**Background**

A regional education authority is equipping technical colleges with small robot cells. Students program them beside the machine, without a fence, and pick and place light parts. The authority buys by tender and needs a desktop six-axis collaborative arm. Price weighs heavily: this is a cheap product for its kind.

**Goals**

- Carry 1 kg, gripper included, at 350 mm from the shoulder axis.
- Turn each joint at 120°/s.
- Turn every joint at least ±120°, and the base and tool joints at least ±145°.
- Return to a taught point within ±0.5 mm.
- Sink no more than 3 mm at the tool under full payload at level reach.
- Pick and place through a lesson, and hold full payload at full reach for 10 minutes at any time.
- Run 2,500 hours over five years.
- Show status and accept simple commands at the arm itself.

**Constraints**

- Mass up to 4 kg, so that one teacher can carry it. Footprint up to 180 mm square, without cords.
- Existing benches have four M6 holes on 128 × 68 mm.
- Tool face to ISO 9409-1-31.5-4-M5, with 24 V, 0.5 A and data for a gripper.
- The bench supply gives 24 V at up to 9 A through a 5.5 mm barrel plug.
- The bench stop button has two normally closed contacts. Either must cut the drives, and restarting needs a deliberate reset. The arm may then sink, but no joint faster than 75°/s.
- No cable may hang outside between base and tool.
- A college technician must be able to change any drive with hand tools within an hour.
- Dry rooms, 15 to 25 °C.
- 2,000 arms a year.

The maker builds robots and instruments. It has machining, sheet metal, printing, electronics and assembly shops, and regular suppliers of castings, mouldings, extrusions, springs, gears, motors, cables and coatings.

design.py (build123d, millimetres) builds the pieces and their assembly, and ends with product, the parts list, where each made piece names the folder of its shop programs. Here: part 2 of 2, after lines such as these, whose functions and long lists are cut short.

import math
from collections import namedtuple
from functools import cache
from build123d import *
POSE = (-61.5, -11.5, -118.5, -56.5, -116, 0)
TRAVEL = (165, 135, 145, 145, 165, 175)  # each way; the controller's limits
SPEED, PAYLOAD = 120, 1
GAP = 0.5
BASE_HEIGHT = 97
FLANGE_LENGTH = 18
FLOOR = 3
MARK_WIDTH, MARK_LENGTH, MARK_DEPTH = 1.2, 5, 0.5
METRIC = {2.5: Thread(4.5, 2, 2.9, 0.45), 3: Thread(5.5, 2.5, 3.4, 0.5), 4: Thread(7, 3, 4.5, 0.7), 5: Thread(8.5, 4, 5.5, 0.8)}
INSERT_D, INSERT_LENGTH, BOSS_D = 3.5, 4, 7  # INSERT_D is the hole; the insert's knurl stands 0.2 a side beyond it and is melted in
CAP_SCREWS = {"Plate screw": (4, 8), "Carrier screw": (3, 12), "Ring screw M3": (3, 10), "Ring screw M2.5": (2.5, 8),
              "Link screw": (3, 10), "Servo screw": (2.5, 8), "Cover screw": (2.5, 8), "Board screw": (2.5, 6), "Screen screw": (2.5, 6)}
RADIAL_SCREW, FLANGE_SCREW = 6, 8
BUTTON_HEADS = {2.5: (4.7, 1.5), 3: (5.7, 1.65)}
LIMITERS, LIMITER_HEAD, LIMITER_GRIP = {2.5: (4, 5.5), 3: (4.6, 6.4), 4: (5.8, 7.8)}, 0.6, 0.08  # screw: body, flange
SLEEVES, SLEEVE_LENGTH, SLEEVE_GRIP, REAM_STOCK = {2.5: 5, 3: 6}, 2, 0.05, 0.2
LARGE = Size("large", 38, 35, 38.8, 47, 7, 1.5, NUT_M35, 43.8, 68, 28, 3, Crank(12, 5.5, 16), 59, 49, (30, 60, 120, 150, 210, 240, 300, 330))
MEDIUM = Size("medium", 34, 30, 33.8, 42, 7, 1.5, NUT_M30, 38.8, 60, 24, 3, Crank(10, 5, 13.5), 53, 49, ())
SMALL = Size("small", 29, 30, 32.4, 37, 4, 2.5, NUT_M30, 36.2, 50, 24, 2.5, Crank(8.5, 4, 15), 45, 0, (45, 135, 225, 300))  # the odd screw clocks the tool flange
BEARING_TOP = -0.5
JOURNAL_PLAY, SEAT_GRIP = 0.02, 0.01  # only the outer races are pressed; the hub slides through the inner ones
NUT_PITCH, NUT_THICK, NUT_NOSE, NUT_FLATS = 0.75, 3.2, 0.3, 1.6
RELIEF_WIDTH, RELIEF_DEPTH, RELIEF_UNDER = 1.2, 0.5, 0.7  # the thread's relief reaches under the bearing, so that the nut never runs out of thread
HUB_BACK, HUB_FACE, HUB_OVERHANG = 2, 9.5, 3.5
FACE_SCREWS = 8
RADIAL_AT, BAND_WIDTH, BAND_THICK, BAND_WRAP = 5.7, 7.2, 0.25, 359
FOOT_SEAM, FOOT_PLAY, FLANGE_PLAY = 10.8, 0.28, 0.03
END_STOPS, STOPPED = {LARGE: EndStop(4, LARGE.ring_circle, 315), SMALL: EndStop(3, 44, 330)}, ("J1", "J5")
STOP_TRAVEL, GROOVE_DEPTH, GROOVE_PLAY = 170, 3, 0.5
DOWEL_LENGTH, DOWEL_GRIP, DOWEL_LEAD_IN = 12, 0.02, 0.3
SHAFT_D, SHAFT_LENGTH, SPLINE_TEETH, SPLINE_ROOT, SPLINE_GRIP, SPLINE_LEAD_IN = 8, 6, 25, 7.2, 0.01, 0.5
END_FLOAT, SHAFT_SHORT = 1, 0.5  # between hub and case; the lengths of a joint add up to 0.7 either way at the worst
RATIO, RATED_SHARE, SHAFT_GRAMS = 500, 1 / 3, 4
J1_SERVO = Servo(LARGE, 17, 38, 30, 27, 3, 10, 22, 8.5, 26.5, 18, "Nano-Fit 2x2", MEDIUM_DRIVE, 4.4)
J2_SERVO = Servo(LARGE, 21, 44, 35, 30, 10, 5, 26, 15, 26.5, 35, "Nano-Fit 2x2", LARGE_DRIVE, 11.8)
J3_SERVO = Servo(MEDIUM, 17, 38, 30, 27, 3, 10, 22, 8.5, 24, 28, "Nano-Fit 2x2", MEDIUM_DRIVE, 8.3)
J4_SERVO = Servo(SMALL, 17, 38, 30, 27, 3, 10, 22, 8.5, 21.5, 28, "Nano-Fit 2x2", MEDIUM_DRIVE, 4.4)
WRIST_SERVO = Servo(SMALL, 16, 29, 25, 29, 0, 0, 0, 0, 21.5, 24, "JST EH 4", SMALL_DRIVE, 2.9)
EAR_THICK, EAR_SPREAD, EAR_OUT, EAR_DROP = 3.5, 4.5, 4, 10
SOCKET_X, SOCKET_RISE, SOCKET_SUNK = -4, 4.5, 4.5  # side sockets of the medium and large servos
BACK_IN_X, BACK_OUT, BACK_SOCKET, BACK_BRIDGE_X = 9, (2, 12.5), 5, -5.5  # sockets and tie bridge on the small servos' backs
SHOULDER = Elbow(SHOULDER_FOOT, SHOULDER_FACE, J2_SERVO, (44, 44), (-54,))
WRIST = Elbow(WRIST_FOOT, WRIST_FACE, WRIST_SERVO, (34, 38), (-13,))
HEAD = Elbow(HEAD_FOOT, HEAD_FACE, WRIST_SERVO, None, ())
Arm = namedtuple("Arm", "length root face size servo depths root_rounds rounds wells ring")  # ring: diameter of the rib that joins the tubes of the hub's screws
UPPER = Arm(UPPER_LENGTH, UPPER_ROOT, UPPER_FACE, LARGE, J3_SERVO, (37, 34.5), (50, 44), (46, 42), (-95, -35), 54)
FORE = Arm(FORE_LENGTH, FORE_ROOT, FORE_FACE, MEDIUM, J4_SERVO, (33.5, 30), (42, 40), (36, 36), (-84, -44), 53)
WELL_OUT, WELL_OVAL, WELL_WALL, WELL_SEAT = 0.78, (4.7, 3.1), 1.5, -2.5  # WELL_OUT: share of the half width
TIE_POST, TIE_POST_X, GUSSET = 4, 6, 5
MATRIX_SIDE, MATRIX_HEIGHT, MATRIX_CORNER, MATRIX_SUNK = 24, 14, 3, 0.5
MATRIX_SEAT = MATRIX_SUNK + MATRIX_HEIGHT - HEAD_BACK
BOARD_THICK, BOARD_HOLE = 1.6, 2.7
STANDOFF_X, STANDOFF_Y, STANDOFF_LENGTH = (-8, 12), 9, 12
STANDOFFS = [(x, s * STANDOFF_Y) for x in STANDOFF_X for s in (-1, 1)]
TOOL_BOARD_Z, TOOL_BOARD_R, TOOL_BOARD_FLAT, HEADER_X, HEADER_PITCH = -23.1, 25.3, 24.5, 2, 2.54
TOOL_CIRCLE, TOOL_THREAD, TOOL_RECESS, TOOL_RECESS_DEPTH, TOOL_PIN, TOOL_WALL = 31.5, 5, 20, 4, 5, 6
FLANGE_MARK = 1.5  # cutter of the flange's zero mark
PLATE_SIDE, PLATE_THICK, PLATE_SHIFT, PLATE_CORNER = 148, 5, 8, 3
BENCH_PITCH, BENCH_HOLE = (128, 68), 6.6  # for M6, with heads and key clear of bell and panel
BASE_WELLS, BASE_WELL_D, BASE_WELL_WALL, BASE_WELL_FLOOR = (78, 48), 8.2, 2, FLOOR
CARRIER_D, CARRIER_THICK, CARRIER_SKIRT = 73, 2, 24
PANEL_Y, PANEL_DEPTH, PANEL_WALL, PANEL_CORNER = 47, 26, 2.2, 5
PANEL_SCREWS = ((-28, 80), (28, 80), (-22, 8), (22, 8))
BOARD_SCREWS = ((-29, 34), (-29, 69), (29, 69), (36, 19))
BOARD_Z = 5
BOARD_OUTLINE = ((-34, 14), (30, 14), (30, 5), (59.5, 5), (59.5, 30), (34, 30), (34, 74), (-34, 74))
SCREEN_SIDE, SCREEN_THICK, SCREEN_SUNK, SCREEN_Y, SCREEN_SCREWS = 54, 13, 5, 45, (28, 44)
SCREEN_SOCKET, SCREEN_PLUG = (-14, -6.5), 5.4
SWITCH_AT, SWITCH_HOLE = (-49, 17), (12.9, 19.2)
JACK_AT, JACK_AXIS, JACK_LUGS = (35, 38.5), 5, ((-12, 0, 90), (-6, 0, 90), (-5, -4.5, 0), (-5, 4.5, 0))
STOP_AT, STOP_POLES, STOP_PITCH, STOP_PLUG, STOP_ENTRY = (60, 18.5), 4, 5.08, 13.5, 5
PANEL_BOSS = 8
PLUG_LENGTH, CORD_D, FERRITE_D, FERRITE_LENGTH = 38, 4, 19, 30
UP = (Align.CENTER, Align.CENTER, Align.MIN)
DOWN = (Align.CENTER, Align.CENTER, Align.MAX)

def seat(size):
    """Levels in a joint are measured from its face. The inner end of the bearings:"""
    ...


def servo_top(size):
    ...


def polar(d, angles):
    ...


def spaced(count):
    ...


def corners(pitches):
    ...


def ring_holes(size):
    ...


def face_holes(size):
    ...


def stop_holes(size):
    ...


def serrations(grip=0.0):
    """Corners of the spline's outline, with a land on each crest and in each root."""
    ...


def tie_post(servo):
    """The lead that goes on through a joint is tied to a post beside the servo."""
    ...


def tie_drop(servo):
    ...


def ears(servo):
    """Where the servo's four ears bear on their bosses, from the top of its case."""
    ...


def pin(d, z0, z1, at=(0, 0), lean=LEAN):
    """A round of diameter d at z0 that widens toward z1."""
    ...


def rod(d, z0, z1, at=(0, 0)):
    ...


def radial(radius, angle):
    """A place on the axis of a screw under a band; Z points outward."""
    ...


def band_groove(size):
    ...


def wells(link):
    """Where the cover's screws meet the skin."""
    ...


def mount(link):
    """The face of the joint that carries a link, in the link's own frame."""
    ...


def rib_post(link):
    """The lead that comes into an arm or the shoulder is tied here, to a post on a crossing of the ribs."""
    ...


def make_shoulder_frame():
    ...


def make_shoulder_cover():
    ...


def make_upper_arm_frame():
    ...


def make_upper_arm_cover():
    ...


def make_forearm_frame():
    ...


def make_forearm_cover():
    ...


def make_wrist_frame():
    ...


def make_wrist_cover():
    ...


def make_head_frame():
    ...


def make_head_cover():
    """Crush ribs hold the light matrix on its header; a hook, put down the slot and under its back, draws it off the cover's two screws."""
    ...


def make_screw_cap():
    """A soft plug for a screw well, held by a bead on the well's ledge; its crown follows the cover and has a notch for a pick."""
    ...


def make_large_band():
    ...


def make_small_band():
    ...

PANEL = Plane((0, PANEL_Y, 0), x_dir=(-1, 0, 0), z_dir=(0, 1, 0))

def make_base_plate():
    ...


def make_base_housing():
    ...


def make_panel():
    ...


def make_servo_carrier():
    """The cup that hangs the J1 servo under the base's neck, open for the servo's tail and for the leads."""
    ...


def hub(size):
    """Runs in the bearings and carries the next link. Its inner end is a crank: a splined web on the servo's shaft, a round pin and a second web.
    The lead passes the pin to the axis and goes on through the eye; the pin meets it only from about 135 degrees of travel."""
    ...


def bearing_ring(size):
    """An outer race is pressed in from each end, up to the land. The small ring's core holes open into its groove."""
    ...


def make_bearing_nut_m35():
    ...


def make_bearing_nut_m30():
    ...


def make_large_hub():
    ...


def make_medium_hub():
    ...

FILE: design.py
def make_small_hub():
    return hub(SMALL)


def make_large_bearing_ring():
    return bearing_ring(LARGE)


def make_medium_bearing_ring():
    return bearing_ring(MEDIUM)


def make_small_bearing_ring():
    return bearing_ring(SMALL)


FLANGE_OUTSIDE = [(SMALL.radius - 0.4, GAP / 2), (SMALL.radius, GAP / 2 + 0.4), (SMALL.radius, FLANGE_LENGTH - 1), (SMALL.radius - 1, FLANGE_LENGTH)]
SOCKET_R = SMALL.flange / 2
FLANGE_MARK_AT, FLANGE_SCREW_AT = SMALL.radius - MARK_DEPTH + FLANGE_MARK / 2, SMALL.radius - BAND_THICK - 0.2
FLANGE_SOCKET = [(SOCKET_R + 0.5, GAP / 2), (SOCKET_R, GAP / 2 + 0.5), (SOCKET_R, HUB_FACE),
                 (SOCKET_R - 2, HUB_FACE), (SOCKET_R - 2, FLANGE_LENGTH - TOOL_WALL)]
FLANGE_RECESS = [(TOOL_RECESS / 2 + 0.5, FLANGE_LENGTH), (TOOL_RECESS / 2, FLANGE_LENGTH - 0.5), (TOOL_RECESS / 2, FLANGE_LENGTH - TOOL_RECESS_DEPTH)]


def make_tool_flange():
    """Four radial screws carry its torque, and meet the hub's holes in one position only. A tool's screws may reach 7 mm below the face."""
    head, clear = 2.24 * SMALL.screw, METRIC[SMALL.screw].clear
    hole = pin(clear, (clear - head) / 2, 0.4, lean=1) + rod(clear, -5, 0)
    with BuildPart() as flange:
        with BuildSketch(Plane.XZ):
            Polygon(*FLANGE_OUTSIDE, *FLANGE_RECESS, (0, FLANGE_RECESS[-1][1]), (0, FLANGE_SOCKET[-1][1]), *FLANGE_SOCKET[::-1], align=None)
        revolve(axis=Axis.Z)
        add([band_groove(SMALL), *[radial(FLANGE_SCREW_AT, a) * hole for a in SMALL.radials]], mode=Mode.SUBTRACT)
        add(rod(FLANGE_MARK, 0, MARK_LENGTH / 2, (FLANGE_MARK_AT, 0)), mode=Mode.SUBTRACT)
        with BuildSketch(Plane.XY.offset(HUB_FACE)):
            with Locations(polar(TOOL_CIRCLE, spaced(4))):
                Circle(TOOL_THREAD / 2)
            with Locations((TOOL_CIRCLE / 2, 0)):
                Circle(TOOL_PIN / 2)
        extrude(amount=FLANGE_LENGTH, mode=Mode.SUBTRACT)
    return flange.part


# ---------------------------------------------------------------- boards

def make_base_board():
    with BuildPart() as board:
        with BuildSketch() as outline:
            Polygon(*BOARD_OUTLINE, align=None)
            fillet(outline.vertices(), 1)
            with Locations(*BOARD_SCREWS):
                Circle(BOARD_HOLE / 2, mode=Mode.SUBTRACT)
            with Locations((JACK_AT[0] - 3, JACK_AT[1])):
                Circle(0.8, mode=Mode.SUBTRACT)
            for x, y, angle in JACK_LUGS:
                with Locations((JACK_AT[0] + x, JACK_AT[1] + y)):
                    SlotOverall(2.3, 1, rotation=angle, mode=Mode.SUBTRACT)
        extrude(amount=BOARD_THICK)
    return board.part


def make_tool_board():
    with BuildPart() as board:
        with BuildSketch():
            Circle(TOOL_BOARD_R)
            Rectangle(2 * TOOL_BOARD_FLAT, 4 * TOOL_BOARD_R, mode=Mode.INTERSECT)
            with Locations(STANDOFFS):
                Circle(BOARD_HOLE / 2, mode=Mode.SUBTRACT)
        extrude(amount=BOARD_THICK)
    return board.part


# ---------------------------------------------------------------- bought parts

def make_servo_case(servo):
    """Gear case with motor, encoder and driver; z = 0 is its top, on the output axis."""
    back, half = -servo.height, servo.width / 2
    with BuildPart() as case:
        with BuildSketch():
            with Locations(((servo.head - servo.tail) / 2, 0)):
                RectangleRounded(servo.head + servo.tail, servo.width, 4)
        extrude(amount=back)
        fillet(case.edges().group_by(Axis.Z)[0], 1 if servo.can else 1.5)
        for x, y, z in ears(servo):
            with BuildSketch(Plane.XY.offset(z)):
                SlotCenterPoint((x - 6, y) if x > 0 else (x, y - math.copysign(3, y)), (x, y), 5.6)
            extrude(amount=-EAR_THICK)
            add(rod(METRIC[2.5].clear, z, z - EAR_THICK, (x, y)), mode=Mode.SUBTRACT)
        add(rod(SHAFT_D + 0.04, 0, -SHAFT_LENGTH), mode=Mode.SUBTRACT)
        if servo.can:
            with BuildSketch(Plane.XY.offset(back)):
                with Locations(((servo.rear_end - servo.tail) / 2 + 0.75, 0)):
                    RectangleRounded(servo.rear_end + servo.tail - 1.5, servo.width - 3, 3)
            extrude(amount=-servo.rear)
            add(rod(servo.can, back, back - servo.can_height, (servo.can / 2 + 3 - servo.tail, 0)))
            with Locations([(SOCKET_X, s * half, back + SOCKET_RISE) for s in (-1, 1)]):
                Box(14, 2 * SOCKET_SUNK, 2 * SOCKET_RISE + 1, mode=Mode.SUBTRACT)
                Box(6.9, 2 * SOCKET_SUNK + 12.4, 6.9, mode=Mode.SUBTRACT)  # Molex Nano-Fit, four pins
        else:
            for mouth in (Pos(BACK_IN_X, 0, back) * Rot(0, 0, 180), Pos(*BACK_OUT, back) * Rot(0, 0, 90)):
                with Locations(mouth):
                    Box(6, 12.8, BACK_SOCKET, align=(Align.MAX, Align.CENTER, Align.MAX))
                    with Locations((0, 0, -BACK_SOCKET / 2)):
                        Box(9.6, 12.2, 4, mode=Mode.SUBTRACT)  # JST EH, four pins
            with Locations((BACK_BRIDGE_X, 0, back)):
                Box(6, 2.5, 2.2, align=DOWN)
                Box(3.6, 2.5, 1.4, align=DOWN, mode=Mode.SUBTRACT)
            add([rod(2.5, back, back + 6.5, p) for p in STANDOFFS], mode=Mode.SUBTRACT)
    return case.part


def make_servo_output(servo):
    end = END_FLOAT + servo.size.crank.web - SHAFT_SHORT
    with BuildPart() as output:
        with BuildSketch():
            Polygon(*serrations(SPLINE_GRIP), align=None)
        extrude(amount=end)
        add(pin(SPLINE_ROOT + 0.2, end, 0, lean=1), mode=Mode.INTERSECT)
        add(rod(SHAFT_D - 0.02, 0.1, -SHAFT_LENGTH))
    return output.part


def race(inner, outer, width):
    with BuildPart() as ring:
        with BuildSketch():
            Circle(outer / 2)
            Circle(inner / 2, mode=Mode.SUBTRACT)
        extrude(amount=width)
        chamfer(ring.edges().filter_by(GeomType.CIRCLE), 0.3)
    return ring.part


def make_inner_race(size):
    return race(size.bore, size.race, size.width)


def make_outer_race(size):
    return race(size.race + 0.1, size.outside, size.width)


def make_limiter(screw, length):
    """A flanged compression limiter; z = 0 is the underside of its flange."""
    body, flange = LIMITERS[screw]
    with BuildPart() as limiter:
        Cylinder(flange / 2, LIMITER_HEAD, align=UP)
        Cylinder(body / 2, length, align=DOWN)
        chamfer(limiter.edges().group_by(Axis.Z)[0], 0.1)
        Hole(METRIC[screw].clear / 2)
    return limiter.part


def make_sleeve(screw):
    with BuildPart() as sleeve:
        Cylinder(SLEEVES[screw] / 2, SLEEVE_LENGTH, align=UP)
        chamfer(sleeve.edges().filter_by(GeomType.CIRCLE), 0.15)
        Hole(METRIC[screw].clear / 2)
    return sleeve.part


def make_stop_pin(size):
    """Pressed in flush with the hub's face, where the next link shuts it in."""
    with BuildPart() as dowel:
        Cylinder(END_STOPS[size].pin / 2, DOWEL_LENGTH, align=UP)
        chamfer(dowel.edges().filter_by(GeomType.CIRCLE), 0.1 * END_STOPS[size].pin)
    return dowel.part


def make_button_screw(d, length):
    head, height = BUTTON_HEADS[d]
    with BuildPart() as screw:
        with BuildSketch(Plane.XZ):
            with BuildLine():
                Polyline((0.42 * d, height), (0, height), (0, -length), (0.4 * d, -length), (d / 2, 0.1 * d - length), (d / 2, 0), (head / 2, 0), (head / 2, 0.25))
                RadiusArc((0.42 * d, height), (head / 2, 0.25), d)
            make_face()
        revolve(axis=Axis.Z)
        with BuildSketch(Plane.XY.offset(height)):
            RegularPolygon((d - 1) / 2, 6, major_radius=False)
        extrude(amount=-0.35 * d, mode=Mode.SUBTRACT)
    return screw.part


@cache
def make_cap_screw(d, length):
    with BuildPart() as screw:
        Cylinder(METRIC[d].head / 2, d, align=UP)
        Cylinder(d / 2, length, align=DOWN)
        chamfer(screw.edges().group_by(Axis.Z)[0] + screw.edges().group_by(Axis.Z)[-1], 0.1 * d)
        with BuildSketch(Plane.XY.offset(d)):
            RegularPolygon(METRIC[d].key / 2, 6, major_radius=False)
        extrude(amount=-0.55 * d, mode=Mode.SUBTRACT)
    return screw.part


@cache
def make_countersunk_screw(d, length):
    with BuildPart() as screw:
        with BuildSketch(Plane.XZ):
            Polygon((0, 0), (0, -length), (0.4 * d, -length), (d / 2, 0.1 * d - length), (d / 2, -0.62 * d), (1.12 * d, 0), align=None)
        revolve(axis=Axis.Z)
        with BuildSketch():
            RegularPolygon((d - 1) / 2, 6, major_radius=False)
        extrude(amount=-0.44 * d, mode=Mode.SUBTRACT)
    return screw.part


def make_insert():
    with BuildPart() as insert:
        Cylinder(INSERT_D / 2, INSERT_LENGTH, align=DOWN)
        Hole(2.5 / 2)
    return insert.part


def make_standoff():
    with BuildPart() as standoff:
        with BuildSketch():
            RegularPolygon(4.5 / 2, 6, major_radius=False)
        extrude(amount=STANDOFF_LENGTH)
        Cylinder(2.5 / 2, 5, align=DOWN)
        add(rod(2.5, STANDOFF_LENGTH, STANDOFF_LENGTH - 7), mode=Mode.SUBTRACT)
    return standoff.part


def make_screen_module():
    """Controller with a two-inch screen, three keys, USB-C at its side and a socket on its back."""
    with BuildPart() as module:
        with BuildSketch():
            RectangleRounded(SCREEN_SIDE, SCREEN_SIDE, 4)
        extrude(amount=SCREEN_THICK)
        fillet(module.edges().group_by(Axis.Z)[-1], 1.5)
        with Locations((0, 4, SCREEN_THICK)):
            Box(42, 32, 0.8, mode=Mode.SUBTRACT)
        with Locations([(x, -19, SCREEN_THICK) for x in (-13, 0, 13)]):
            Box(8, 5, 1.2)
        with BuildSketch(Plane.YZ.offset(-SCREEN_SIDE / 2)):
            with Locations((0, SCREEN_THICK - 4)):
                SlotOverall(9, 3.3)
        extrude(amount=7, mode=Mode.SUBTRACT)
        with Locations((*SCREEN_SOCKET, 0)):
            Box(7, 20, 8.5, align=(Align.MAX, Align.CENTER, Align.MAX))
            with Locations((0, 0, -SCREEN_PLUG)):
                Box(9.6, 18, 4.7, mode=Mode.SUBTRACT)  # JST PH, eight pins
        add([rod(2.5, 0, 6, p) for p in corners(SCREEN_SCREWS)], mode=Mode.SUBTRACT)
    return module.part


def make_matrix_module():
    """Tool controller; its 5 x 5 light matrix is also a button. A 2 x 4 header enters its back."""
    with BuildPart() as module:
        with BuildSketch():
            RectangleRounded(MATRIX_SIDE, MATRIX_SIDE, MATRIX_CORNER)
        extrude(amount=-MATRIX_HEIGHT)
        fillet(module.edges().group_by(Axis.Z)[0], 0.8)
        with Locations((0, 0, -MATRIX_HEIGHT)):
            with GridLocations(3.6, 3.6, 5, 5):
                Box(2.2, 2.2, 0.4, mode=Mode.SUBTRACT)
        with Locations((HEADER_X, 0, 0)):
            with GridLocations(HEADER_PITCH, HEADER_PITCH, 2, 4):
                Box(0.66, 0.66, 13, mode=Mode.SUBTRACT)
    return module.part


def make_power_switch():
    with BuildPart() as switch:
        Box(19, 12.7, 11, align=DOWN)
        Box(21, 15, 2, align=UP)
        with BuildSketch(Plane.XZ):
            Polygon((-8.3, 2), (8.3, 2), (8.3, 5), (-8.3, 3), align=None)
        extrude(amount=5, both=True)
        with Locations([(x, 0, -11) for x in (-3.5, 3.5)]):
            Box(0.8, 4.8, 6.1, align=DOWN)
    return switch.part


def make_power_socket():
    """For a 5.5 mm barrel plug; x = 0 is its mouth."""
    with BuildPart() as socket:
        Box(13, 9, 9.5, align=(Align.MAX, Align.CENTER, Align.MIN))
        with BuildSketch(Plane.YZ):
            with Locations((0, JACK_AXIS)):
                Circle(5.5 / 2)
        extrude(amount=-9.5, mode=Mode.SUBTRACT)
    return socket.part


def make_power_plug():
    with BuildPart() as plug:
        with BuildSketch():
            Polygon((-9.5, 0), (PLUG_LENGTH, 0), (PLUG_LENGTH, 3), (31, 3.8), (29, 4.75), (0, 4.75), (0, 2.75), (-9.5, 2.75), align=None)
        revolve(axis=Axis.X)
    return plug.part


def make_ferrite():
    with BuildPart() as ferrite:
        Cylinder(FERRITE_D / 2, FERRITE_LENGTH, align=UP)
        fillet(ferrite.edges().filter_by(GeomType.CIRCLE), 2)
        Hole(CORD_D / 2)
    return ferrite.part


def make_stop_header():
    with BuildPart() as header:
        Box(12, STOP_POLES * STOP_PITCH + 1.6, 8.6, align=(Align.MAX, Align.CENTER, Align.MIN))
        with Locations((0, 0, 4.3)):
            Box(16, STOP_POLES * STOP_PITCH, 6.6, mode=Mode.SUBTRACT)
    return header.part


def make_stop_plug():
    with BuildPart() as plug:
        with Locations((0, 0, 4.3)):
            Box(16, STOP_POLES * STOP_PITCH, 6.6)
        with Locations((0, 0, 0.2)):
            Box(STOP_PLUG, STOP_POLES * STOP_PITCH, 15, align=(Align.MIN, Align.CENTER, Align.MIN))
        with Locations([(0, (k - (STOP_POLES - 1) / 2) * STOP_PITCH) for k in range(STOP_POLES)]):
            with Locations((STOP_PLUG, 0, STOP_ENTRY)):
                Box(12, 3.2, 4, mode=Mode.SUBTRACT)
            with Locations((9, 0, 15)):
                Cylinder(1.9, 6, mode=Mode.SUBTRACT)
    return plug.part


# ---------------------------------------------------------------- where everything stands

BODIES = ("base", "shoulder", "upper arm", "forearm", "wrist", "head", "flange")
JOINTS = ("J1", "J2", "J3", "J4", "J5", "J6")
LINKS = {1: SHOULDER, 2: UPPER, 3: FORE, 4: WRIST, 5: HEAD}
SERVOS = (J1_SERVO, *[link.servo for link in LINKS.values()])
SERVO_NAMES = ("J1 servo", "J2 servo", "J3 servo", "J4 servo", "Wrist servo", "Wrist servo")

FRAMES, FACES, HUBS = [Pos(0, 0, PLATE_THICK)], [], []  # each body's own frame; each joint's face on its fixed and its moving side
for k, angle in enumerate(POSE):
    FACES.append(FRAMES[k] * Pos(0, 0, LINKS[k].face if k else BASE_HEIGHT))
    HUBS.append(FACES[k] * Rot(0, 0, angle))
    FRAMES.append(HUBS[k] * mount(LINKS[k + 1]).inverse() if k + 1 in LINKS else HUBS[k])
CASES = [face * Pos(0, 0, servo_top(servo.size)) for face, servo in zip(FACES, SERVOS)]
BACK = FRAMES[0] * Location(PANEL)
BOARD_TOP = BACK * Pos(0, 0, BOARD_Z + BOARD_THICK)
SCREEN = BACK * Pos(0, SCREEN_Y, PANEL_DEPTH - SCREEN_SUNK)
SWITCH = BACK * Pos(*SWITCH_AT, PANEL_DEPTH) * Rot(0, 0, 90)
PLUG = BOARD_TOP * Pos(*JACK_AT, JACK_AXIS)
STOP = BOARD_TOP * Pos(*STOP_AT)
FERRITE = Pos(-90, 78, 27) * Rot(-130, 10, 0)
FLIP, ON_LIMITER = Rot(180, 0, 0), Pos(0, 0, LIMITER_HEAD)

PLACES = {}  # piece: [(number of the link that it is built into, place)]


def place(piece, k, *locations):
    PLACES.setdefault(piece, []).extend((k, at) for at in locations)


def placed(piece, shape):
    return [at * shape for _, at in PLACES[piece]]


def copies(piece, k=None):
    return [f"{piece}-{n}" for n, (link, _) in enumerate(PLACES.get(piece, []), 1) if k in (None, link)]


def ring_screw(k):
    return "Carrier screw" if k == 0 else f"Ring screw M{SERVOS[k].size.screw}"


def ring_limiter(k):
    return "Carrier limiter" if k == 0 else f"Limiter M{SERVOS[k].size.screw}"


def link_screw(k):
    """What fixes body k to the hub before it."""
    if k not in LINKS:
        return "Flange screw"
    return "Link screw" if isinstance(LINKS[k], Arm) else f"Radial screw M{SERVOS[k - 1].size.screw}"


for k, servo in enumerate(SERVOS):
    size, kind = servo.size, servo.size.name.title()
    rows = [Pos(0, 0, BEARING_TOP - size.width), Pos(0, 0, seat(size))]
    floor = [FACES[k] * Pos(*p, seat(size) - FLOOR - (0 if k else CARRIER_THICK)) * FLIP for p in ring_holes(size)]
    place(f"{kind} bearing ring", k, FACES[k])
    place(f"{kind} bearing outer", k, *[FACES[k] * row for row in rows])
    place(f"{kind} bearing inner", k, *[HUBS[k] * row for row in rows])
    place(f"{kind} hub", k, HUBS[k])
    if JOINTS[k] in STOPPED:
        place(f"{kind} stop pin", k, *[HUBS[k] * Pos(*p, HUB_FACE - DOWEL_LENGTH) for p in stop_holes(size)])
    place(f"Bearing nut M{size.bore}", k, HUBS[k] * Pos(0, 0, seat(size)))
    place(ring_limiter(k), k, *floor)
    place(ring_screw(k), k, *[at * ON_LIMITER for at in floor])
    place(SERVO_NAMES[k], k, CASES[k])
    place(f"{SERVO_NAMES[k]} output", k, HUBS[k] * Pos(0, 0, servo_top(size)))
    place("Insert", k, *[CASES[k] * Pos(*p) * FLIP for p in ears(servo)])
    place("Servo screw", k, *[CASES[k] * Pos(x, y, z - EAR_THICK) * FLIP for x, y, z in ears(servo)])
    if link_screw(k + 1) == "Link screw":
        root = [HUBS[k] * Pos(*p, HUB_FACE + FLOOR) for p in face_holes(size)]
        place("Limiter M3", k + 1, *root)
        place("Link screw", k + 1, *[at * ON_LIMITER for at in root])
        continue
    if k + 1 in LINKS:
        place(f"Skirt sleeve M{size.screw}", k + 1, *[HUBS[k] * radial(size.flange / 2, a) for a in size.radials])
    place(link_screw(k + 1), k + 1, *[HUBS[k] * radial(size.flange / 2 + SLEEVE_LENGTH if k + 1 in LINKS else FLANGE_SCREW_AT, a) for a in size.radials])
    place(f"{kind} band", k + 1, HUBS[k] * Rot(0, 0, (360 - BAND_WRAP) / 2))
for k, link in LINKS.items():
    place("Insert", k, *[FRAMES[k] * Pos(x, y, WELL_SEAT) * FLIP for x, y, _ in wells(link)])
    place("Cover screw", k, *[FRAMES[k] * Pos(x, y, WELL_SEAT - FLOOR) * FLIP for x, y, _ in wells(link)])
    if isinstance(link, Arm):
        place("Screw cap", k, *[FRAMES[k] * Pos(*at) * Rot(0, 0, 0 if at[1] > 0 else 180) for at in wells(link)])
place("Standoff", 5, *[CASES[5] * Pos(*p, -WRIST_SERVO.height) * FLIP for p in STANDOFFS])
place("Cover screw", 5, *[FRAMES[5] * Pos(*p, MATRIX_SEAT + 2.7) * FLIP for p in STANDOFFS[:2]])
place("Board screw", 5, *[FRAMES[5] * Pos(*p, TOOL_BOARD_Z) * FLIP for p in STANDOFFS[2:]])
place("Insert", "wall", *[BACK * Pos(*p, BOARD_Z) for p in BOARD_SCREWS], *[BACK * Pos(*p, PANEL_BOSS) for p in PANEL_SCREWS])
place("Board screw", 0, *[BOARD_TOP * Pos(*p) for p in BOARD_SCREWS])
place("Cover screw", 0, *[BACK * Pos(*p, PANEL_BOSS + FLOOR) for p in PANEL_SCREWS])
place("Screen screw", 0, *[SCREEN * Pos(*p, -PANEL_WALL) * FLIP for p in corners(SCREEN_SCREWS)])
place("Limiter M4", 0, *[FRAMES[0] * Pos(*p, BASE_WELL_FLOOR) for p in corners(BASE_WELLS)])
place("Plate screw", 0, *[at * ON_LIMITER for _, at in PLACES["Limiter M4"]])


def point(frame, *xyz):
    return [round(v, 3) for v in (frame * Pos(*xyz)).position]


def way(frame, *xyz):
    return [round(v, 6) for v in ((frame * Pos(*xyz)).position - frame.position).normalized()]


# ---------------------------------------------------------------- order of assembly

def put(names, frame, direction, travel):
    return {"put": [names] if isinstance(names, str) else names, "from": way(frame, *direction), "travel": travel}


OUT, IN = (0, 0, 1), (0, 0, -1)


def link_steps(k):
    """A frame with its hub unit and its servo, built aside. The servo's ears are screwed down last, where its spline has centred it."""
    size, face, kind = SERVOS[k].size, FACES[k], SERVOS[k].size.name.title()
    dowel = copies(f"{kind} stop pin", k)
    pinned = [{"group": f"{JOINTS[k]} hub", "steps": [{"put": copies(f"{kind} hub", k)}, put(dowel, face, OUT, 15)]}] if dowel else []
    unit = [{"put": copies(f"{kind} bearing ring", k)},
            *[put([outer, inner], face, end, 15) for outer, inner, end in zip(copies(f"{kind} bearing outer", k), copies(f"{kind} bearing inner", k), (OUT, IN))],
            put(f"@{JOINTS[k]} hub" if dowel else copies(f"{kind} hub", k), face, OUT, 35), put(copies(f"Bearing nut M{size.bore}", k), face, IN, 20)]
    root = copies("Limiter M3", k)[:FACE_SCREWS] if isinstance(LINKS.get(k), Arm) else []
    limiters = sorted({*root, *copies(ring_limiter(k), k)})
    carrier = [{"group": "carrier", "steps": [{"put": ["Servo carrier-1"]}, put(copies("Insert", 0), face, IN, 20)]}]
    steps = [{"put": [f"{BODIES[k].capitalize()} frame-1" if k else "Base housing-1"]},
             put(copies("Insert", k), face, IN, 60) if k else put(copies("Insert", "wall"), BACK, OUT, 15),
             *([] if k else [put(copies("Limiter M4"), face, OUT, 95), put("@carrier", face, IN, 90)]), put(limiters, face, IN, 90),
             put(f"@{JOINTS[k]} hub unit", face, OUT, 35), put(copies(ring_screw(k), k), face, IN, 90),
             put(copies(SERVO_NAMES[k], k) + copies(f"{SERVO_NAMES[k]} output", k), face, IN, 80),
             put(copies("Servo screw", k), face, IN, 80)]
    return [*pinned, {"group": f"{JOINTS[k]} hub unit", "steps": unit}, *([] if k else carrier), {"group": f"{BODIES[k]} unit", "steps": steps}]


def joining_steps(k):
    """Body k goes onto the hub before it."""
    hub, screw = HUBS[k - 1], link_screw(k)
    steps = [put(f"@{BODIES[k]} unit" if k in LINKS else "Tool flange-1", hub, OUT, 20)]
    if screw == "Link screw":
        return steps + [put(copies(screw, k), hub, OUT, 50)]
    sleeve = f"Skirt sleeve M{SERVOS[k - 1].size.screw}"
    return steps + [put(name, at, OUT, 12) for piece in (sleeve, screw) for name, (link, at) in zip(copies(piece), PLACES[piece]) if link == k]


def order():
    steps = link_steps(0) + [{"put": ["@base unit"]}]
    for k in LINKS:
        steps += link_steps(k) + joining_steps(k)
    steps += joining_steps(6)
    steps += [put(copies("Standoff"), FRAMES[5], IN, 40), put("Tool board-1", FRAMES[5], IN, 30), put(copies("Board screw", 5), FRAMES[5], IN, 20),
              {"group": "board", "steps": [{"put": ["Base board-1"]}, put(["Power socket-1", "Stop header-1"], BACK, OUT, 20)]},
              put("@board", BACK, OUT, 30), put(copies("Board screw", 0), BACK, OUT, 25),
              {"group": "panel", "steps": [{"put": ["Panel-1"]}, put(["Screen module-1", "Power switch-1"], BACK, OUT, 25), put(copies("Screen screw"), BACK, IN, 30)]},
              put("@panel", BACK, OUT, 45), put(copies("Cover screw", 0), BACK, OUT, 30),
              put("Base plate-1", FRAMES[0], IN, 20),
              *[{"put": [name], "path": [[0, 0, 95], [2 * x, 0, 0]]} for name, (x, _) in zip(copies("Plate screw"), corners(BASE_WELLS))]]
    for k in LINKS:
        steps += [put(f"{BODIES[k].capitalize()} cover-1", FRAMES[k], IN, 42), put(copies("Cover screw", k), FRAMES[k], IN, 35)]
        steps += [put(copies("Screw cap", k), FRAMES[k], IN, 15)] if copies("Screw cap", k) else []
    steps += [put("Matrix module-1", FRAMES[5], IN, 20), {"put": copies("Large band") + copies("Small band"), "in_place": "wound"}]
    return steps + [put(["Stop plug-1", "Power plug-1"], BACK, (1, 0, 0), 20), put("Ferrite-1", FRAMES[0], (-1, 0, 0), 20)]


# ---------------------------------------------------------------- list of pieces

WHITE, GREY = "#f1f0f4 plastic", "#5d646e plastic"


def made(name, material, finish, **more):
    return {name: {"folder": name.lower().replace(" ", "_"), "material": material, "finish": finish, **more}}


def frame_material(link):
    """The frames that carry the long levers and the warm servos are glass-filled: three times as stiff, and good for 130 C."""
    return "PC-ABS" if link in (WRIST, HEAD) else "PBT-GF30"


def thread(d, at, z0, z1, male=False):
    return {"male": male, "d": d, "pitch": METRIC[d].pitch if d in METRIC else NUT_PITCH, "from": [*at, z0], "to": [*at, z1]}

def pieces():
    listed = {**made("Base plate", "aluminium 5052-H32", "white paint"), **made("Base housing", "PC-ABS", GREY), **made("Panel", "PC-ABS", "#40454d plastic"),
              **made("Servo carrier", "PC-ABS", WHITE), **made("Screw cap", "TPE", "#e4e3e8 plastic"), **made("Tool flange", "aluminium 6061-T6", "aluminium"),
              **made("Large band", "PET", WHITE, flexible=True), **made("Small band", "PET", WHITE, flexible=True),
              **made("Base board", "FR4", "green"), **made("Tool board", "FR4", "green")}
    for k in LINKS:
        listed |= made(f"{BODIES[k].capitalize()} frame", frame_material(LINKS[k]), WHITE) | made(f"{BODIES[k].capitalize()} cover", "PC-ABS", WHITE)
    for size, number, grams in ((LARGE, 6807, 30), (MEDIUM, 6806, 26), (SMALL, 6706, 8)):
        kind, bearing = size.name.title(), f"ball bearing {number}-2Z/C3 {size.bore}x{size.outside}x{size.width}"
        listed |= made(f"{kind} hub", "aluminium 6061-T6", "black anodised aluminium",
                       threads=[thread(size.bore, (0, 0), seat(size) - HUB_OVERHANG, seat(size) + RELIEF_UNDER - RELIEF_WIDTH, male=True)])
        listed |= made(f"{kind} bearing ring", "aluminium 6061-T6", "aluminium")
        listed |= made(f"Bearing nut M{size.bore}", "brass C360", "brass", threads=[thread(size.bore, (0, 0), 0, -NUT_THICK)])
        listed |= {f"{kind} bearing {ring}": {"bought": bearing, "finish": "steel", "material": "bearing steel 100Cr6", "grams": grams * share} for ring, share in (("inner", 0.4), ("outer", 0.6))}
    for name, servo in zip(SERVO_NAMES, SERVOS):
        unit = (f"{name}: geared RS-485 bus servo 24 V, {RATIO}:1, {servo.drive.stall} N m stall at {servo.drive.amps} A, "
                f"with current limit, thermal cut-out and {14 if servo.can else 12}-bit magnetic absolute encoder")
        listed[name] = {"bought": unit, "finish": "black plastic", "grams": servo.drive.grams - SHAFT_GRAMS,
                        "threads": [] if servo.can else [thread(2.5, p, -servo.height, 6.5 - servo.height) for p in STANDOFFS]}
        listed[f"{name} output"] = {"bought": unit, "finish": "steel", "material": "steel C45", "grams": SHAFT_GRAMS}
    # Screws that enter metal have a nylon locking patch, since liquid locker crazes PC-ABS; they are listed plain
    listed |= {name: {"bought": f"ISO4762 M{d}x{length}", "finish": "blackened steel"} for name, (d, length) in CAP_SCREWS.items()}
    listed |= {f"Radial screw M{d}": {"bought": f"ISO7380 M{d}x{RADIAL_SCREW}", "finish": "blackened steel"} for d in SLEEVES}
    listed |= {f"{size.name.title()} stop pin": {"bought": f"hardened dowel pin ISO8734 {stop.pin}x{DOWEL_LENGTH}", "finish": "steel", "material": "bearing steel 100Cr6"}
               for size, stop in END_STOPS.items()}
    brass = {"finish": "brass", "material": "brass C360"}
    listed |= {f"Skirt sleeve M{d}": {"bought": f"round spacer {outside}x{METRIC[d].clear}x{SLEEVE_LENGTH}", **brass} for d, outside in SLEEVES.items()}
    listed |= {f"Limiter M{d}": {"bought": f"flanged compression limiter, knurled, for M{d}, {FLOOR} long", **brass} for d in LIMITERS}
    terminal, inlet = f"pluggable terminal block {STOP_PITCH}, {STOP_POLES} poles, header and plug", "DC barrel connector 5.5x2.1 24 V 8 A, socket and plug"
    return listed | {
        "Carrier limiter": {"bought": f"flanged compression limiter, knurled, for M3, {FLOOR + CARRIER_THICK} long", **brass},
        "Flange screw": {"bought": f"ISO10642 M{SMALL.screw}x{FLANGE_SCREW}", "finish": "blackened steel"},
        "Insert": {"bought": f"INSERT M2.5x{INSERT_LENGTH}"},
        "Standoff": {"bought": f"hexagon spacer M2.5x{STANDOFF_LENGTH}, male and female", "finish": "brass", "material": "brass C360",
                     "threads": [thread(2.5, (0, 0), 0, -5, male=True), thread(2.5, (0, 0), STANDOFF_LENGTH, STANDOFF_LENGTH - 7)]},
        "Screen module": {"bought": "ESP32 controller module 54 x 54 with 2-inch display and three keys, 5 V 0.5 A", "finish": "black plastic", "grams": 40,
                          "threads": [thread(2.5, p, 0, 6) for p in corners(SCREEN_SCREWS)]},
        "Matrix module": {"bought": "ESP32 controller module 24 x 24 with 5 x 5 LED matrix, 5 V 0.5 A", "finish": "#3b4152 plastic", "grams": 8},
        "Power switch": {"bought": "SWITCH rocker", "finish": "black plastic"},
        "Power socket": {"bought": inlet, "finish": "black plastic", "grams": 2},
        "Power plug": {"bought": inlet, "finish": "black plastic", "grams": 6},
        "Stop header": {"bought": terminal, "finish": "#e0521c plastic", "grams": 2}, "Stop plug": {"bought": terminal, "finish": "#e0521c plastic", "grams": 7},
        "Ferrite": {"bought": "ferrite sleeve 19 x 30, overmoulded", "finish": "black plastic", "grams": 20}}


def bodies():
    moving = {name: [] for name in BODIES}
    for piece, spots in PLACES.items():
        turns = any(word in piece for word in ("hub", "pin", "inner", "nut", "output"))
        for name, (k, _) in zip(copies(piece), spots):
            moving["base" if k == "wall" else BODIES[k + turns]].append(name)
    for k in LINKS:
        moving[BODIES[k]][:0] = [f"{BODIES[k].capitalize()} frame-1", f"{BODIES[k].capitalize()} cover-1"]
    moving["base"][:0] = ["Base plate-1", "Base housing-1"]
    moving["head"] += ["Tool board-1", "Matrix module-1"]
    moving["flange"].insert(0, "Tool flange-1")
    return moving


def joins():
    listed = [[name, "Base housing-1", "press"] for name in copies("Insert", "wall")]  # all inserts are knurled and melted in
    listed += [[name, "Base housing-1", "press"] for name in copies("Limiter M4") + copies("Carrier limiter")]
    listed += [[name, "Servo carrier-1", "press"] for name in copies("Carrier limiter")]
    for k, servo in enumerate(SERVOS):
        kind, frame, after = servo.size.name.title(), f"{BODIES[k].capitalize()} frame-1", f"{BODIES[k + 1].capitalize()} frame-1"
        (ring,), (hub,) = copies(f"{kind} bearing ring", k), copies(f"{kind} hub", k)
        listed += [[name, frame if k else "Servo carrier-1", "press"] for name in copies("Insert", k)]
        listed += [[name, ring, "press"] for name in copies(f"{kind} bearing outer", k)]
        listed += [[name, hub, "press"] for name in copies(f"{SERVO_NAMES[k]} output", k) + copies(f"{kind} stop pin", k)]
        listed += [[name, hub, "glue"] for name in copies(f"{kind} bearing inner", k) + copies(f"Bearing nut M{servo.size.bore}", k)]  # retaining compound
        listed += [[name, frame, "press"] for d in SLEEVES for name in copies(f"Limiter M{d}", k) + copies(f"Skirt sleeve M{d}", k)]
        listed += [[name, f"{BODIES[k].capitalize()} cover-1", "press"] for name in copies("Screw cap", k)]
        listed += [[name, after if k + 1 in LINKS else "Tool flange-1", "glue"] for name in copies(f"{kind} band", k + 1)]  # by the film's own adhesive
    return listed + [["Matrix module-1", "Head cover-1", "press"],
                     ["Power switch-1", "Panel-1", "snap"],
                     ["Stop plug-1", "Stop header-1", "press"],  # plugged in by hand and held by its contacts
                     ["Power socket-1", "Base board-1", "solder"], ["Stop header-1", "Base board-1", "solder"]]


def stops():
    return [{"joint": JOINTS[k], "at": s * STOP_TRAVEL - POSE[k], "between": copies(f"{kind} stop pin", k) + copies(f"{kind} bearing ring", k)}
            for kind in (size.name.title() for size in END_STOPS) for k, _ in PLACES[f"{kind} stop pin"] for s in (-1, 1)]


def tolerances():
    """About the drawn sizes: the journals are 12 to 28 microns under size, so that no bore grips them; about M6 in the seats and about f6 under the tool flange.
    The tightest seat takes 12 microns of the 13 that a C3 bearing has at least. The nuts take up the bearings' widths, and the splines all other lengths."""
    def fit(at, band, **more):
        return {"at": at, "size": band, "ra": 0.8, **more}

    def drawing(face, *features):
        return {"general": "ISO 2768-mK", "datums": [face, features[0]["at"]], "features": list(features)}

    tool = FLANGE_LENGTH - TOOL_RECESS_DEPTH / 2
    listed = {"Tool flange": drawing([0, SMALL.flange / 2, FLANGE_LENGTH], fit([TOOL_RECESS / 2, 0, tool], "H7"), fit([TOOL_CIRCLE / 2, 0, tool], "H7"),
                                     fit([SOCKET_R, 0, RADIAL_AT], "H7", position=0.04))}
    for size in (LARGE, MEDIUM, SMALL):
        rows, (rim,) = (seat(size) + size.width / 2, BEARING_TOP - size.width / 2), polar(size.flange - FLANGE_PLAY, [18])
        listed[f"{size.name.title()} hub"] = drawing([size.bore / 2 + 0.6, 0, BEARING_TOP], fit([(size.bore - JOURNAL_PLAY) / 2, 0, rows[1]], [-0.008, 0.008]),
                                                     fit([*rim, RADIAL_AT], "js6" if size is SMALL else "js9"))
        listed[f"{size.name.title()} bearing ring"] = drawing([size.ring_circle / 2, 0, seat(size)], fit([(size.outside - SEAT_GRIP) / 2, 0, rows[0]], "JS6"),
                                                              fit([(size.outside - SEAT_GRIP) / 2, 0, rows[1]], "JS6", position=0.02))
    return listed


def reach(seconds, *angles):
    return {"move": {name: angle - drawn for name, angle, drawn in zip(JOINTS, angles, POSE)}, "seconds": seconds}


# ---------------------------------------------------------------- wiring
# Rails. 24 V from an outside supply of 9 A: barrel inlet of 8 A, 6.3 A slow fuse, rocker switch, reverse-polarity guard. With every drive at its peak it gives 7.1 A.
#   VSERVO, 24 V: from it through two MOSFETs in series. Each contact of the stop button (orange terminal) holds one of them on, and the controller watches both.
#     One conducts only under 11 V on its core of the cord, the other only over 13 V. Once the rail is off, a latch keeps it off until the reset key is pressed.
#   VBASE, 24 V: from VSERVO through a 3 A slow fuse, to J1 by the base lead and to J2 by an XT30 plug; 2.1 A rated, 2.8 A peak.
#   VCHAIN, 24 V: from VSERVO through a 3 A slow fuse, along the joint leads to J3, J4, J5, J6 and the tool board; 2.9 A rated, 4.1 A peak.
#     Up to J4 these have 6 A contacts and AWG22; beyond it, for 1.8 A peak, 3 A contacts and AWG24. None is rated under its fuse.
#   VTOOL, 24 V, 0.5 A: from VCHAIN through a resettable fuse to the tool socket, which also has the bus, for a gripper or valve.
#   5 V, 2 A and 3.3 V: a converter and a regulator on each board, for its module and its RS-485 transceiver.
# Each servo holds its own driver and encoder. Standing still it draws only its winding's loss: 8 W at J2 and 5 W at J3 with the payload at full reach.
# In its closed shell J2 warms by 11 K a watt: to about 50 C in picking and placing, and to 65 C after a quarter of an hour with the payload held at full reach.
# The controller reads each servo's temperature over the bus; at 65 C, short of the cut-out, it stands the arm upright, where it draws no holding current.
# There are no holding brakes. With the stop pressed or the supply lost, a relay on the base board drops out and its resting contact shorts VSERVO,
# so that the motors hold the arm's descent under 60 degrees a second. The latch feeds its coil from ahead of the MOSFETs, and they conduct only once the contact is open.
# The screen module hangs on the controller lead, the matrix module on the tool board's header.

RATED_AMPS = [servo.drive.amps * RATED_SHARE for servo in SERVOS]
LOGIC_AMPS, TOOL_AMPS = 0.15, 0.5
CHAIN_AMPS = [round(sum(RATED_AMPS[max(k, 2):]) + LOGIC_AMPS + TOOL_AMPS, 2) for k in range(1, 7)]
BUS_AMPS = [round(RATED_AMPS[0], 2), *CHAIN_AMPS]  # in the lead to each servo and to the tool board, with all drives moving at their rated torque
VOLTS = 24
J2_AMPS, SUPPLY_AMPS = round(RATED_AMPS[1], 2), round(sum(RATED_AMPS) + 2 * LOGIC_AMPS + TOOL_AMPS, 1)
LEAD_LENGTHS = ((36, 107, 68), (24, 180, 85), (21, 166, 75), (20, 92, 12.5), (20, 108, 12.5))  # before, through and behind each joint
LEAD_SPLAY = (0.3, 0.3, 0, 0, 0.2)  # slope at which a lead leaves its servo's side, to swing wide into the crank


def socket(k, side):
    """Servo k's socket for the lead that comes in (-1) or goes on (+1)."""
    servo, case = SERVOS[k], CASES[k]
    if servo.can:
        at, out = (SOCKET_X, side * (servo.width / 2 - SOCKET_SUNK), SOCKET_RISE - servo.height), (0, side, 0)
    else:
        at, out = (*(BACK_OUT if side > 0 else (BACK_IN_X, 0)), -servo.height - BACK_SOCKET / 2), ((0, 1, 0) if side > 0 else (-1, 0, 0))
    return {"on": copies(SERVO_NAMES[k], k)[0], "by": servo.plug, "at": point(case, *at), "out": way(case, *out), "row": way(case, out[1], -out[0], 0)}


def bus_wires(k):
    """Fine-stranded wires with thin, slippery insulation lie loose in their sleeve, so that each bends and twists by itself. The two bus wires are a twisted pair."""
    nets = (("GND", "black"), ("VCHAIN" if k else "VBASE", "red"), ("BUS_A", "yellow"), ("BUS_B", "green"))
    power = 22 if k < 4 else 24
    return [[net, f"a.{n}", f"b.{n}", f"AWG{power if n < 3 else 26} PTFE flex {colour}", BUS_AMPS[k] if n < 3 else 0.03] for n, (net, colour) in enumerate(nets, 1)]


def tie(copy, frame, at, along):
    return {"tie": copy, "at": point(frame, *at), "along": way(frame, *along)}


def joint_lead(k):
    """From servo k up beside its case, in an S between the crank's webs to the axis, through its eye, and along the axis into the next link."""
    servo, case, link, frame, after = SERVOS[k], CASES[k], LINKS[k + 1], FRAMES[k + 1], CASES[k + 1]
    holder, carrier = f"{BODIES[k].capitalize()} frame-1" if k else "Servo carrier-1", f"{BODIES[k + 1].capitalize()} frame-1"
    x, y = math.copysign(TIE_POST_X - (3.6 if k else 4), tie_post(servo)[0]), tie_post(servo)[1] + 1
    half, level, (before, across, behind) = link.servo.width / 2, SOCKET_RISE - link.servo.height, LEAD_LENGTHS[k]
    web, eye = servo.size.crank.web, seat(servo.size)
    if link in (WRIST, HEAD):
        hold, last = tie(copies("Wrist servo", k + 1)[0], after, (BACK_BRIDGE_X, 0, -link.servo.height - 3.7), (1, 0, 0)), []
        through = [point(case, 0, y - 8, web + 3.5), point(HUBS[k], 0, 4, eye + 2), point(after, -link.servo.tail, 0, -link.servo.height - 3)]
    else:
        px, py, pz = rib_post(link)
        through = [point(case, 0, y - 9, web + 3), point(case, 0, 0, web + 10), point(FACES[k], 0, -4, 0)]
        if link is SHOULDER:
            hold = tie(carrier, frame, (px - 1.3, py - 3.4, pz), (1, -0.4, -0.7))
            last = [point(after, -36, -half - 6, level + 2), point(after, -13, -half - 11, level)]
        else:
            hold = tie(carrier, frame, (px, py - 3.2, pz), (1, 0, 0.6))
            through += [point(frame, -link.length, 0, 8), point(frame, 9 - link.length, -4, pz), point(frame, px - 20, py - 1, pz - 8)]
            last = [point(after, -30, -half - 4, level), point(after, -11, -half - 9, level)]
    return {"name": f"{JOINTS[k]} lead", "after": copies(link_screw(k + 1), k + 1)[-1], "ends": {"a": socket(k, 1), "b": socket(k + 1, -1)},
            "holds": {"before": tie(holder, case, (x, y, -tie_drop(servo)), (0, LEAD_SPLAY[k], 1)), "behind": hold},
            "runs": [["a", before, "before"], {"via": ["before", across, *through, "behind"], "cover": "sleeve"}, ["behind", behind, *last, "b"]], "wires": bus_wires(k + 1)}


def harnesses():
    base, board = FRAMES[0], "Base board-1"
    leads = [joint_lead(k) for k in range(5)]
    leads[0]["after"] = copies("Board screw", 0)[0]
    leads[0]["ends"] |= {"a": {"board": board, "ref": "J7", "keyed": "black housing, with its own key"}, "feed": {"board": board, "ref": "J5"},
                         "motor": {"on": "J2 servo-1", "by": "lead", "at": point(CASES[1], -22, -16, -35), "out": way(CASES[1], 0, -1, 0), "row": way(CASES[1], 1, 0, 0)}}
    leads[0]["runs"] += [["feed", 30, "before"], ["behind", 50, point(CASES[1], -34, -24, -30), "motor"]]
    leads[0]["wires"] += [[net, f"feed.{n}", f"motor.{n}", f"AWG22 PTFE flex {colour}", J2_AMPS] for n, (net, colour) in enumerate((("GND", "black"), ("VBASE", "red")), 1)]
    controller = (("GND", "black"), ("+5V", "red"), ("RUN", "white"), ("TX", "yellow"), ("DIR", "blue"), ("RX", "green"), ("CHECK", "grey"), ("HALT", "orange"))
    stop = (("FEED", "brown"), ("STOP2", "white"), ("GND", "green"), ("STOP1", "yellow"))
    return leads + [
        {"name": "Base lead", "after": copies("Board screw", 0)[0], "ends": {"a": {"board": board, "ref": "J4", "keyed": "white housing, with its own key"}, "b": socket(0, -1)},
         "runs": [{"via": ["a", 100, point(base, -5, 0, 19), point(base, -4, -28, 28), "b"], "cover": "sleeve"}], "wires": bus_wires(0)},
        {"name": "Tool lead", "after": copies("Board screw", 5)[0], "ends": {"a": socket(5, 1), "b": {"board": "Tool board-1", "ref": "J1"}},
         "runs": [["a", 35, point(FRAMES[5], -8, 19, -15), "b"]], "wires": bus_wires(6)},
        {"name": "Controller lead", "after": copies("Board screw", 0)[0],
         "ends": {"a": {"board": board, "ref": "J6"},
                  "b": {"on": "Screen module-1", "by": "JST PH 8", "at": point(SCREEN, *SCREEN_SOCKET, -SCREEN_PLUG), "out": way(SCREEN, 1, 0, 0), "row": way(SCREEN, 0, -1, 0)}},
         "runs": [["a", 90, point(BACK, 12, 62, 12), point(BACK, 26, 53, 14), point(BACK, 10, 39, 15), "b"]],
         "wires": [[net, f"a.{n}", f"b.{n}", f"AWG26 silicone {colour}", 0.5 if n < 3 else 0.01] for n, (net, colour) in enumerate(controller, 1)]},
        {"name": "Switch lead", "after": copies("Board screw", 0)[0],
         "ends": {"a": {"board": board, "ref": "J2"},
                  "b": {"on": "Power switch-1", "by": "solder", "at": point(SWITCH, 0, -2.4, -14), "out": way(BACK, 1, 0, 0), "row": way(SWITCH, 1, 0, 0), "pitch": 7}},
         "runs": [["a", 75, point(BACK, -50, 20, 4), point(BACK, -50, 8, 4), point(BACK, -32, 8, 12), "b"]],
         "wires": [["FUSED", "a.1", "b.2", "AWG20 silicone red", SUPPLY_AMPS], ["SWITCHED", "a.2", "b.1", "AWG20 silicone red", SUPPLY_AMPS]]},
        {"name": "Supply cord",
         "ends": {"a": {"on": "Power socket-1", "drawn": "Power plug-1", "by": "barrel", "amps": 8, "at": point(PLUG, PLUG_LENGTH, 0, 0), "out": way(PLUG, 1, 0, 0)},
                  "b": {"by": "open", "at": [-78, 122, CORD_D / 2], "out": [0, -1, 0]}},
         "holds": {"ferrite": {"by": "Ferrite-1", "at": point(FERRITE, 0, 0, FERRITE_LENGTH / 2), "along": way(FERRITE, *OUT)}},
         "runs": [["a", 52, "ferrite", 40, "b"]],
         "cables": [{"kind": "2x0.75 flex cable", "d": CORD_D, "from": "a", "to": "b", "cores": [["VIN", "1", "1", "red", SUPPLY_AMPS], ["GND", "2", "2", "black", SUPPLY_AMPS]]}]},
        {"name": "Stop cord",  # to the latching button on the bench, with two normally closed contacts
         "ends": {"a": {"on": "Stop header-1", "drawn": "Stop plug-1", "by": f"pluggable {STOP_PITCH} {STOP_POLES}", "at": point(STOP, STOP_PLUG, 0, STOP_ENTRY),
                        "out": way(STOP, 1, 0, 0), "row": way(STOP, 0, 1, 0)},
                  "b": {"by": "open", "at": [-50, 100, CORD_D / 2], "out": [-1, -0.5, 0]}},
         "runs": [["a", 82, [-84, 67, 8], [-78, 84, 2], "b"]],
         "cables": [{"kind": "4x0.25 flex cable", "d": CORD_D, "from": "a", "to": "b",
                     "cores": [[net, f"{n}", f"{n}", colour, 0.01] for n, (net, colour) in enumerate(stop, 1)]}]}]


if __name__ == "__main__":
    assembly = Compound(children=[
        Location() * make_base_plate(),  # Base plate-1
        FRAMES[0] * make_base_housing(),  # Base housing-1
        FACES[0] * make_servo_carrier(),  # Servo carrier-1
        BACK * make_panel(),  # Panel-1
        FRAMES[1] * make_shoulder_frame(),  # Shoulder frame-1
        FRAMES[1] * make_shoulder_cover(),  # Shoulder cover-1
        FRAMES[2] * make_upper_arm_frame(),  # Upper arm frame-1
        FRAMES[2] * make_upper_arm_cover(),  # Upper arm cover-1
        FRAMES[3] * make_forearm_frame(),  # Forearm frame-1
        FRAMES[3] * make_forearm_cover(),  # Forearm cover-1
        FRAMES[4] * make_wrist_frame(),  # Wrist frame-1
        FRAMES[4] * make_wrist_cover(),  # Wrist cover-1
        FRAMES[5] * make_head_frame(),  # Head frame-1
        FRAMES[5] * make_head_cover(),  # Head cover-1
        FRAMES[6] * make_tool_flange(),  # Tool flange-1
        BACK * Pos(0, 0, BOARD_Z) * make_base_board(),  # Base board-1
        FRAMES[5] * Pos(0, 0, TOOL_BOARD_Z) * make_tool_board(),  # Tool board-1
        SCREEN * make_screen_module(),  # Screen module-1
        FRAMES[5] * Pos(0, 0, MATRIX_SEAT) * make_matrix_module(),  # Matrix module-1
        SWITCH * make_power_switch(),  # Power switch-1
        BOARD_TOP * Pos(*JACK_AT) * make_power_socket(),  # Power socket-1
        PLUG * make_power_plug(),  # Power plug-1
        FERRITE * make_ferrite(),  # Ferrite-1
        STOP * make_stop_header(),  # Stop header-1
        STOP * make_stop_plug(),  # Stop plug-1
        *placed("Large hub", make_large_hub()),  # Large hub
        *placed("Large bearing ring", make_large_bearing_ring()),  # Large bearing ring
        *placed("Large bearing inner", make_inner_race(LARGE)),  # Large bearing inner
        *placed("Large bearing outer", make_outer_race(LARGE)),  # Large bearing outer
        *placed("Medium hub", make_medium_hub()),  # Medium hub
        *placed("Medium bearing ring", make_medium_bearing_ring()),  # Medium bearing ring
        *placed("Medium bearing inner", make_inner_race(MEDIUM)),  # Medium bearing inner
        *placed("Medium bearing outer", make_outer_race(MEDIUM)),  # Medium bearing outer
        *placed("Small hub", make_small_hub()),  # Small hub
        *placed("Small bearing ring", make_small_bearing_ring()),  # Small bearing ring
        *placed("Small bearing inner", make_inner_race(SMALL)),  # Small bearing inner
        *placed("Small bearing outer", make_outer_race(SMALL)),  # Small bearing outer
        *placed("Large stop pin", make_stop_pin(LARGE)),  # Large stop pin
        *placed("Small stop pin", make_stop_pin(SMALL)),  # Small stop pin
        *placed("Bearing nut M35", make_bearing_nut_m35()),  # Bearing nut M35
        *placed("Bearing nut M30", make_bearing_nut_m30()),  # Bearing nut M30
        *placed("J1 servo", make_servo_case(J1_SERVO)),  # J1 servo
        *placed("J1 servo output", make_servo_output(J1_SERVO)),  # J1 servo output
        *placed("J2 servo", make_servo_case(J2_SERVO)),  # J2 servo
        *placed("J2 servo output", make_servo_output(J2_SERVO)),  # J2 servo output
        *placed("J3 servo", make_servo_case(J3_SERVO)),  # J3 servo
        *placed("J3 servo output", make_servo_output(J3_SERVO)),  # J3 servo output
        *placed("J4 servo", make_servo_case(J4_SERVO)),  # J4 servo
        *placed("J4 servo output", make_servo_output(J4_SERVO)),  # J4 servo output
        *placed("Wrist servo", make_servo_case(WRIST_SERVO)),  # Wrist servo
        *placed("Wrist servo output", make_servo_output(WRIST_SERVO)),  # Wrist servo output
        *placed("Large band", make_large_band()),  # Large band
        *placed("Small band", make_small_band()),  # Small band
        *placed("Screw cap", make_screw_cap()),  # Screw cap
        *placed("Insert", make_insert()),  # Insert
        *placed("Standoff", make_standoff()),  # Standoff
        *placed("Plate screw", make_cap_screw(*CAP_SCREWS["Plate screw"])),  # Plate screw
        *placed("Carrier screw", make_cap_screw(*CAP_SCREWS["Carrier screw"])),  # Carrier screw
        *placed("Ring screw M3", make_cap_screw(*CAP_SCREWS["Ring screw M3"])),  # Ring screw M3
        *placed("Ring screw M2.5", make_cap_screw(*CAP_SCREWS["Ring screw M2.5"])),  # Ring screw M2.5
        *placed("Link screw", make_cap_screw(*CAP_SCREWS["Link screw"])),  # Link screw
        *placed("Servo screw", make_cap_screw(*CAP_SCREWS["Servo screw"])),  # Servo screw
        *placed("Cover screw", make_cap_screw(*CAP_SCREWS["Cover screw"])),  # Cover screw
        *placed("Board screw", make_cap_screw(*CAP_SCREWS["Board screw"])),  # Board screw
        *placed("Screen screw", make_cap_screw(*CAP_SCREWS["Screen screw"])),  # Screen screw
        *placed("Radial screw M3", make_button_screw(3, RADIAL_SCREW)),  # Radial screw M3
        *placed("Radial screw M2.5", make_button_screw(2.5, RADIAL_SCREW)),  # Radial screw M2.5
        *placed("Flange screw", make_countersunk_screw(SMALL.screw, FLANGE_SCREW)),  # Flange screw
        *placed("Skirt sleeve M3", make_sleeve(3)),  # Skirt sleeve M3
        *placed("Skirt sleeve M2.5", make_sleeve(2.5)),  # Skirt sleeve M2.5
        *placed("Limiter M4", make_limiter(4, FLOOR)),  # Limiter M4
        *placed("Limiter M3", make_limiter(3, FLOOR)),  # Limiter M3
        *placed("Limiter M2.5", make_limiter(2.5, FLOOR)),  # Limiter M2.5
        *placed("Carrier limiter", make_limiter(3, FLOOR + CARRIER_THICK)),  # Carrier limiter
    ])

    product = {
        "name": "desktop six-axis collaborative robot arm",
        "yearly": 2000,
        "pieces": pieces(),
        "bodies": bodies(),
        "joins": joins(),
        "joints": [{"name": name, "type": "hinge", "on": BODIES[k], "moves": BODIES[k + 1], "at": point(FACES[k], 0, 0, 0), "axis": way(FACES[k], *OUT),
                    "range": [-TRAVEL[k] - POSE[k], TRAVEL[k] - POSE[k]]} for k, name in enumerate(JOINTS)],
        "stops": stops(),
        "drives": [{"joint": JOINTS[k], "by": copies(name, k) + copies(f"{name} output", k),
                    "rated": round(servo.drive.stall * RATED_SHARE, 1), "peak": servo.peak, "speed": SPEED, "brake": False}
                   for k, (name, servo) in enumerate(zip(SERVO_NAMES, SERVOS))],
        "tools": [{"on": "Tool flange-1", "at": point(FRAMES[6], 0, 0, FLANGE_LENGTH), "payload_kg": PAYLOAD}],
        "harnesses": harnesses(),
        "order": order(),
        "tolerances": tolerances(),
        "carries": [{"on": ["Tool flange-1"], "newtons": 10 * PAYLOAD}],
        "show": [reach(1.2, -10, 25, -80, -15, -90, 0), reach(0.7, -10, 55, -80, -45, -90, 0), reach(0.7, -10, 20, -75, -5, -90, 0),
                 reach(1.5, -120, 20, -75, -5, -90, 175), reach(0.7, -120, 55, -80, -45, -90, 175),
                 reach(1.5, -90, 0, -30, 0, 0, 0), reach(1, *POSE)],
        "stands": False,
        "mounted": ["Base plate-1"],
        "spec": {"grams": 3400, "volts": VOLTS, "watts": 216,
                 "mates": [["Tool flange-1", f"PCD {TOOL_CIRCLE}"], ["Base plate-1", "holes {}x{}".format(*BENCH_PITCH)]]},
    }
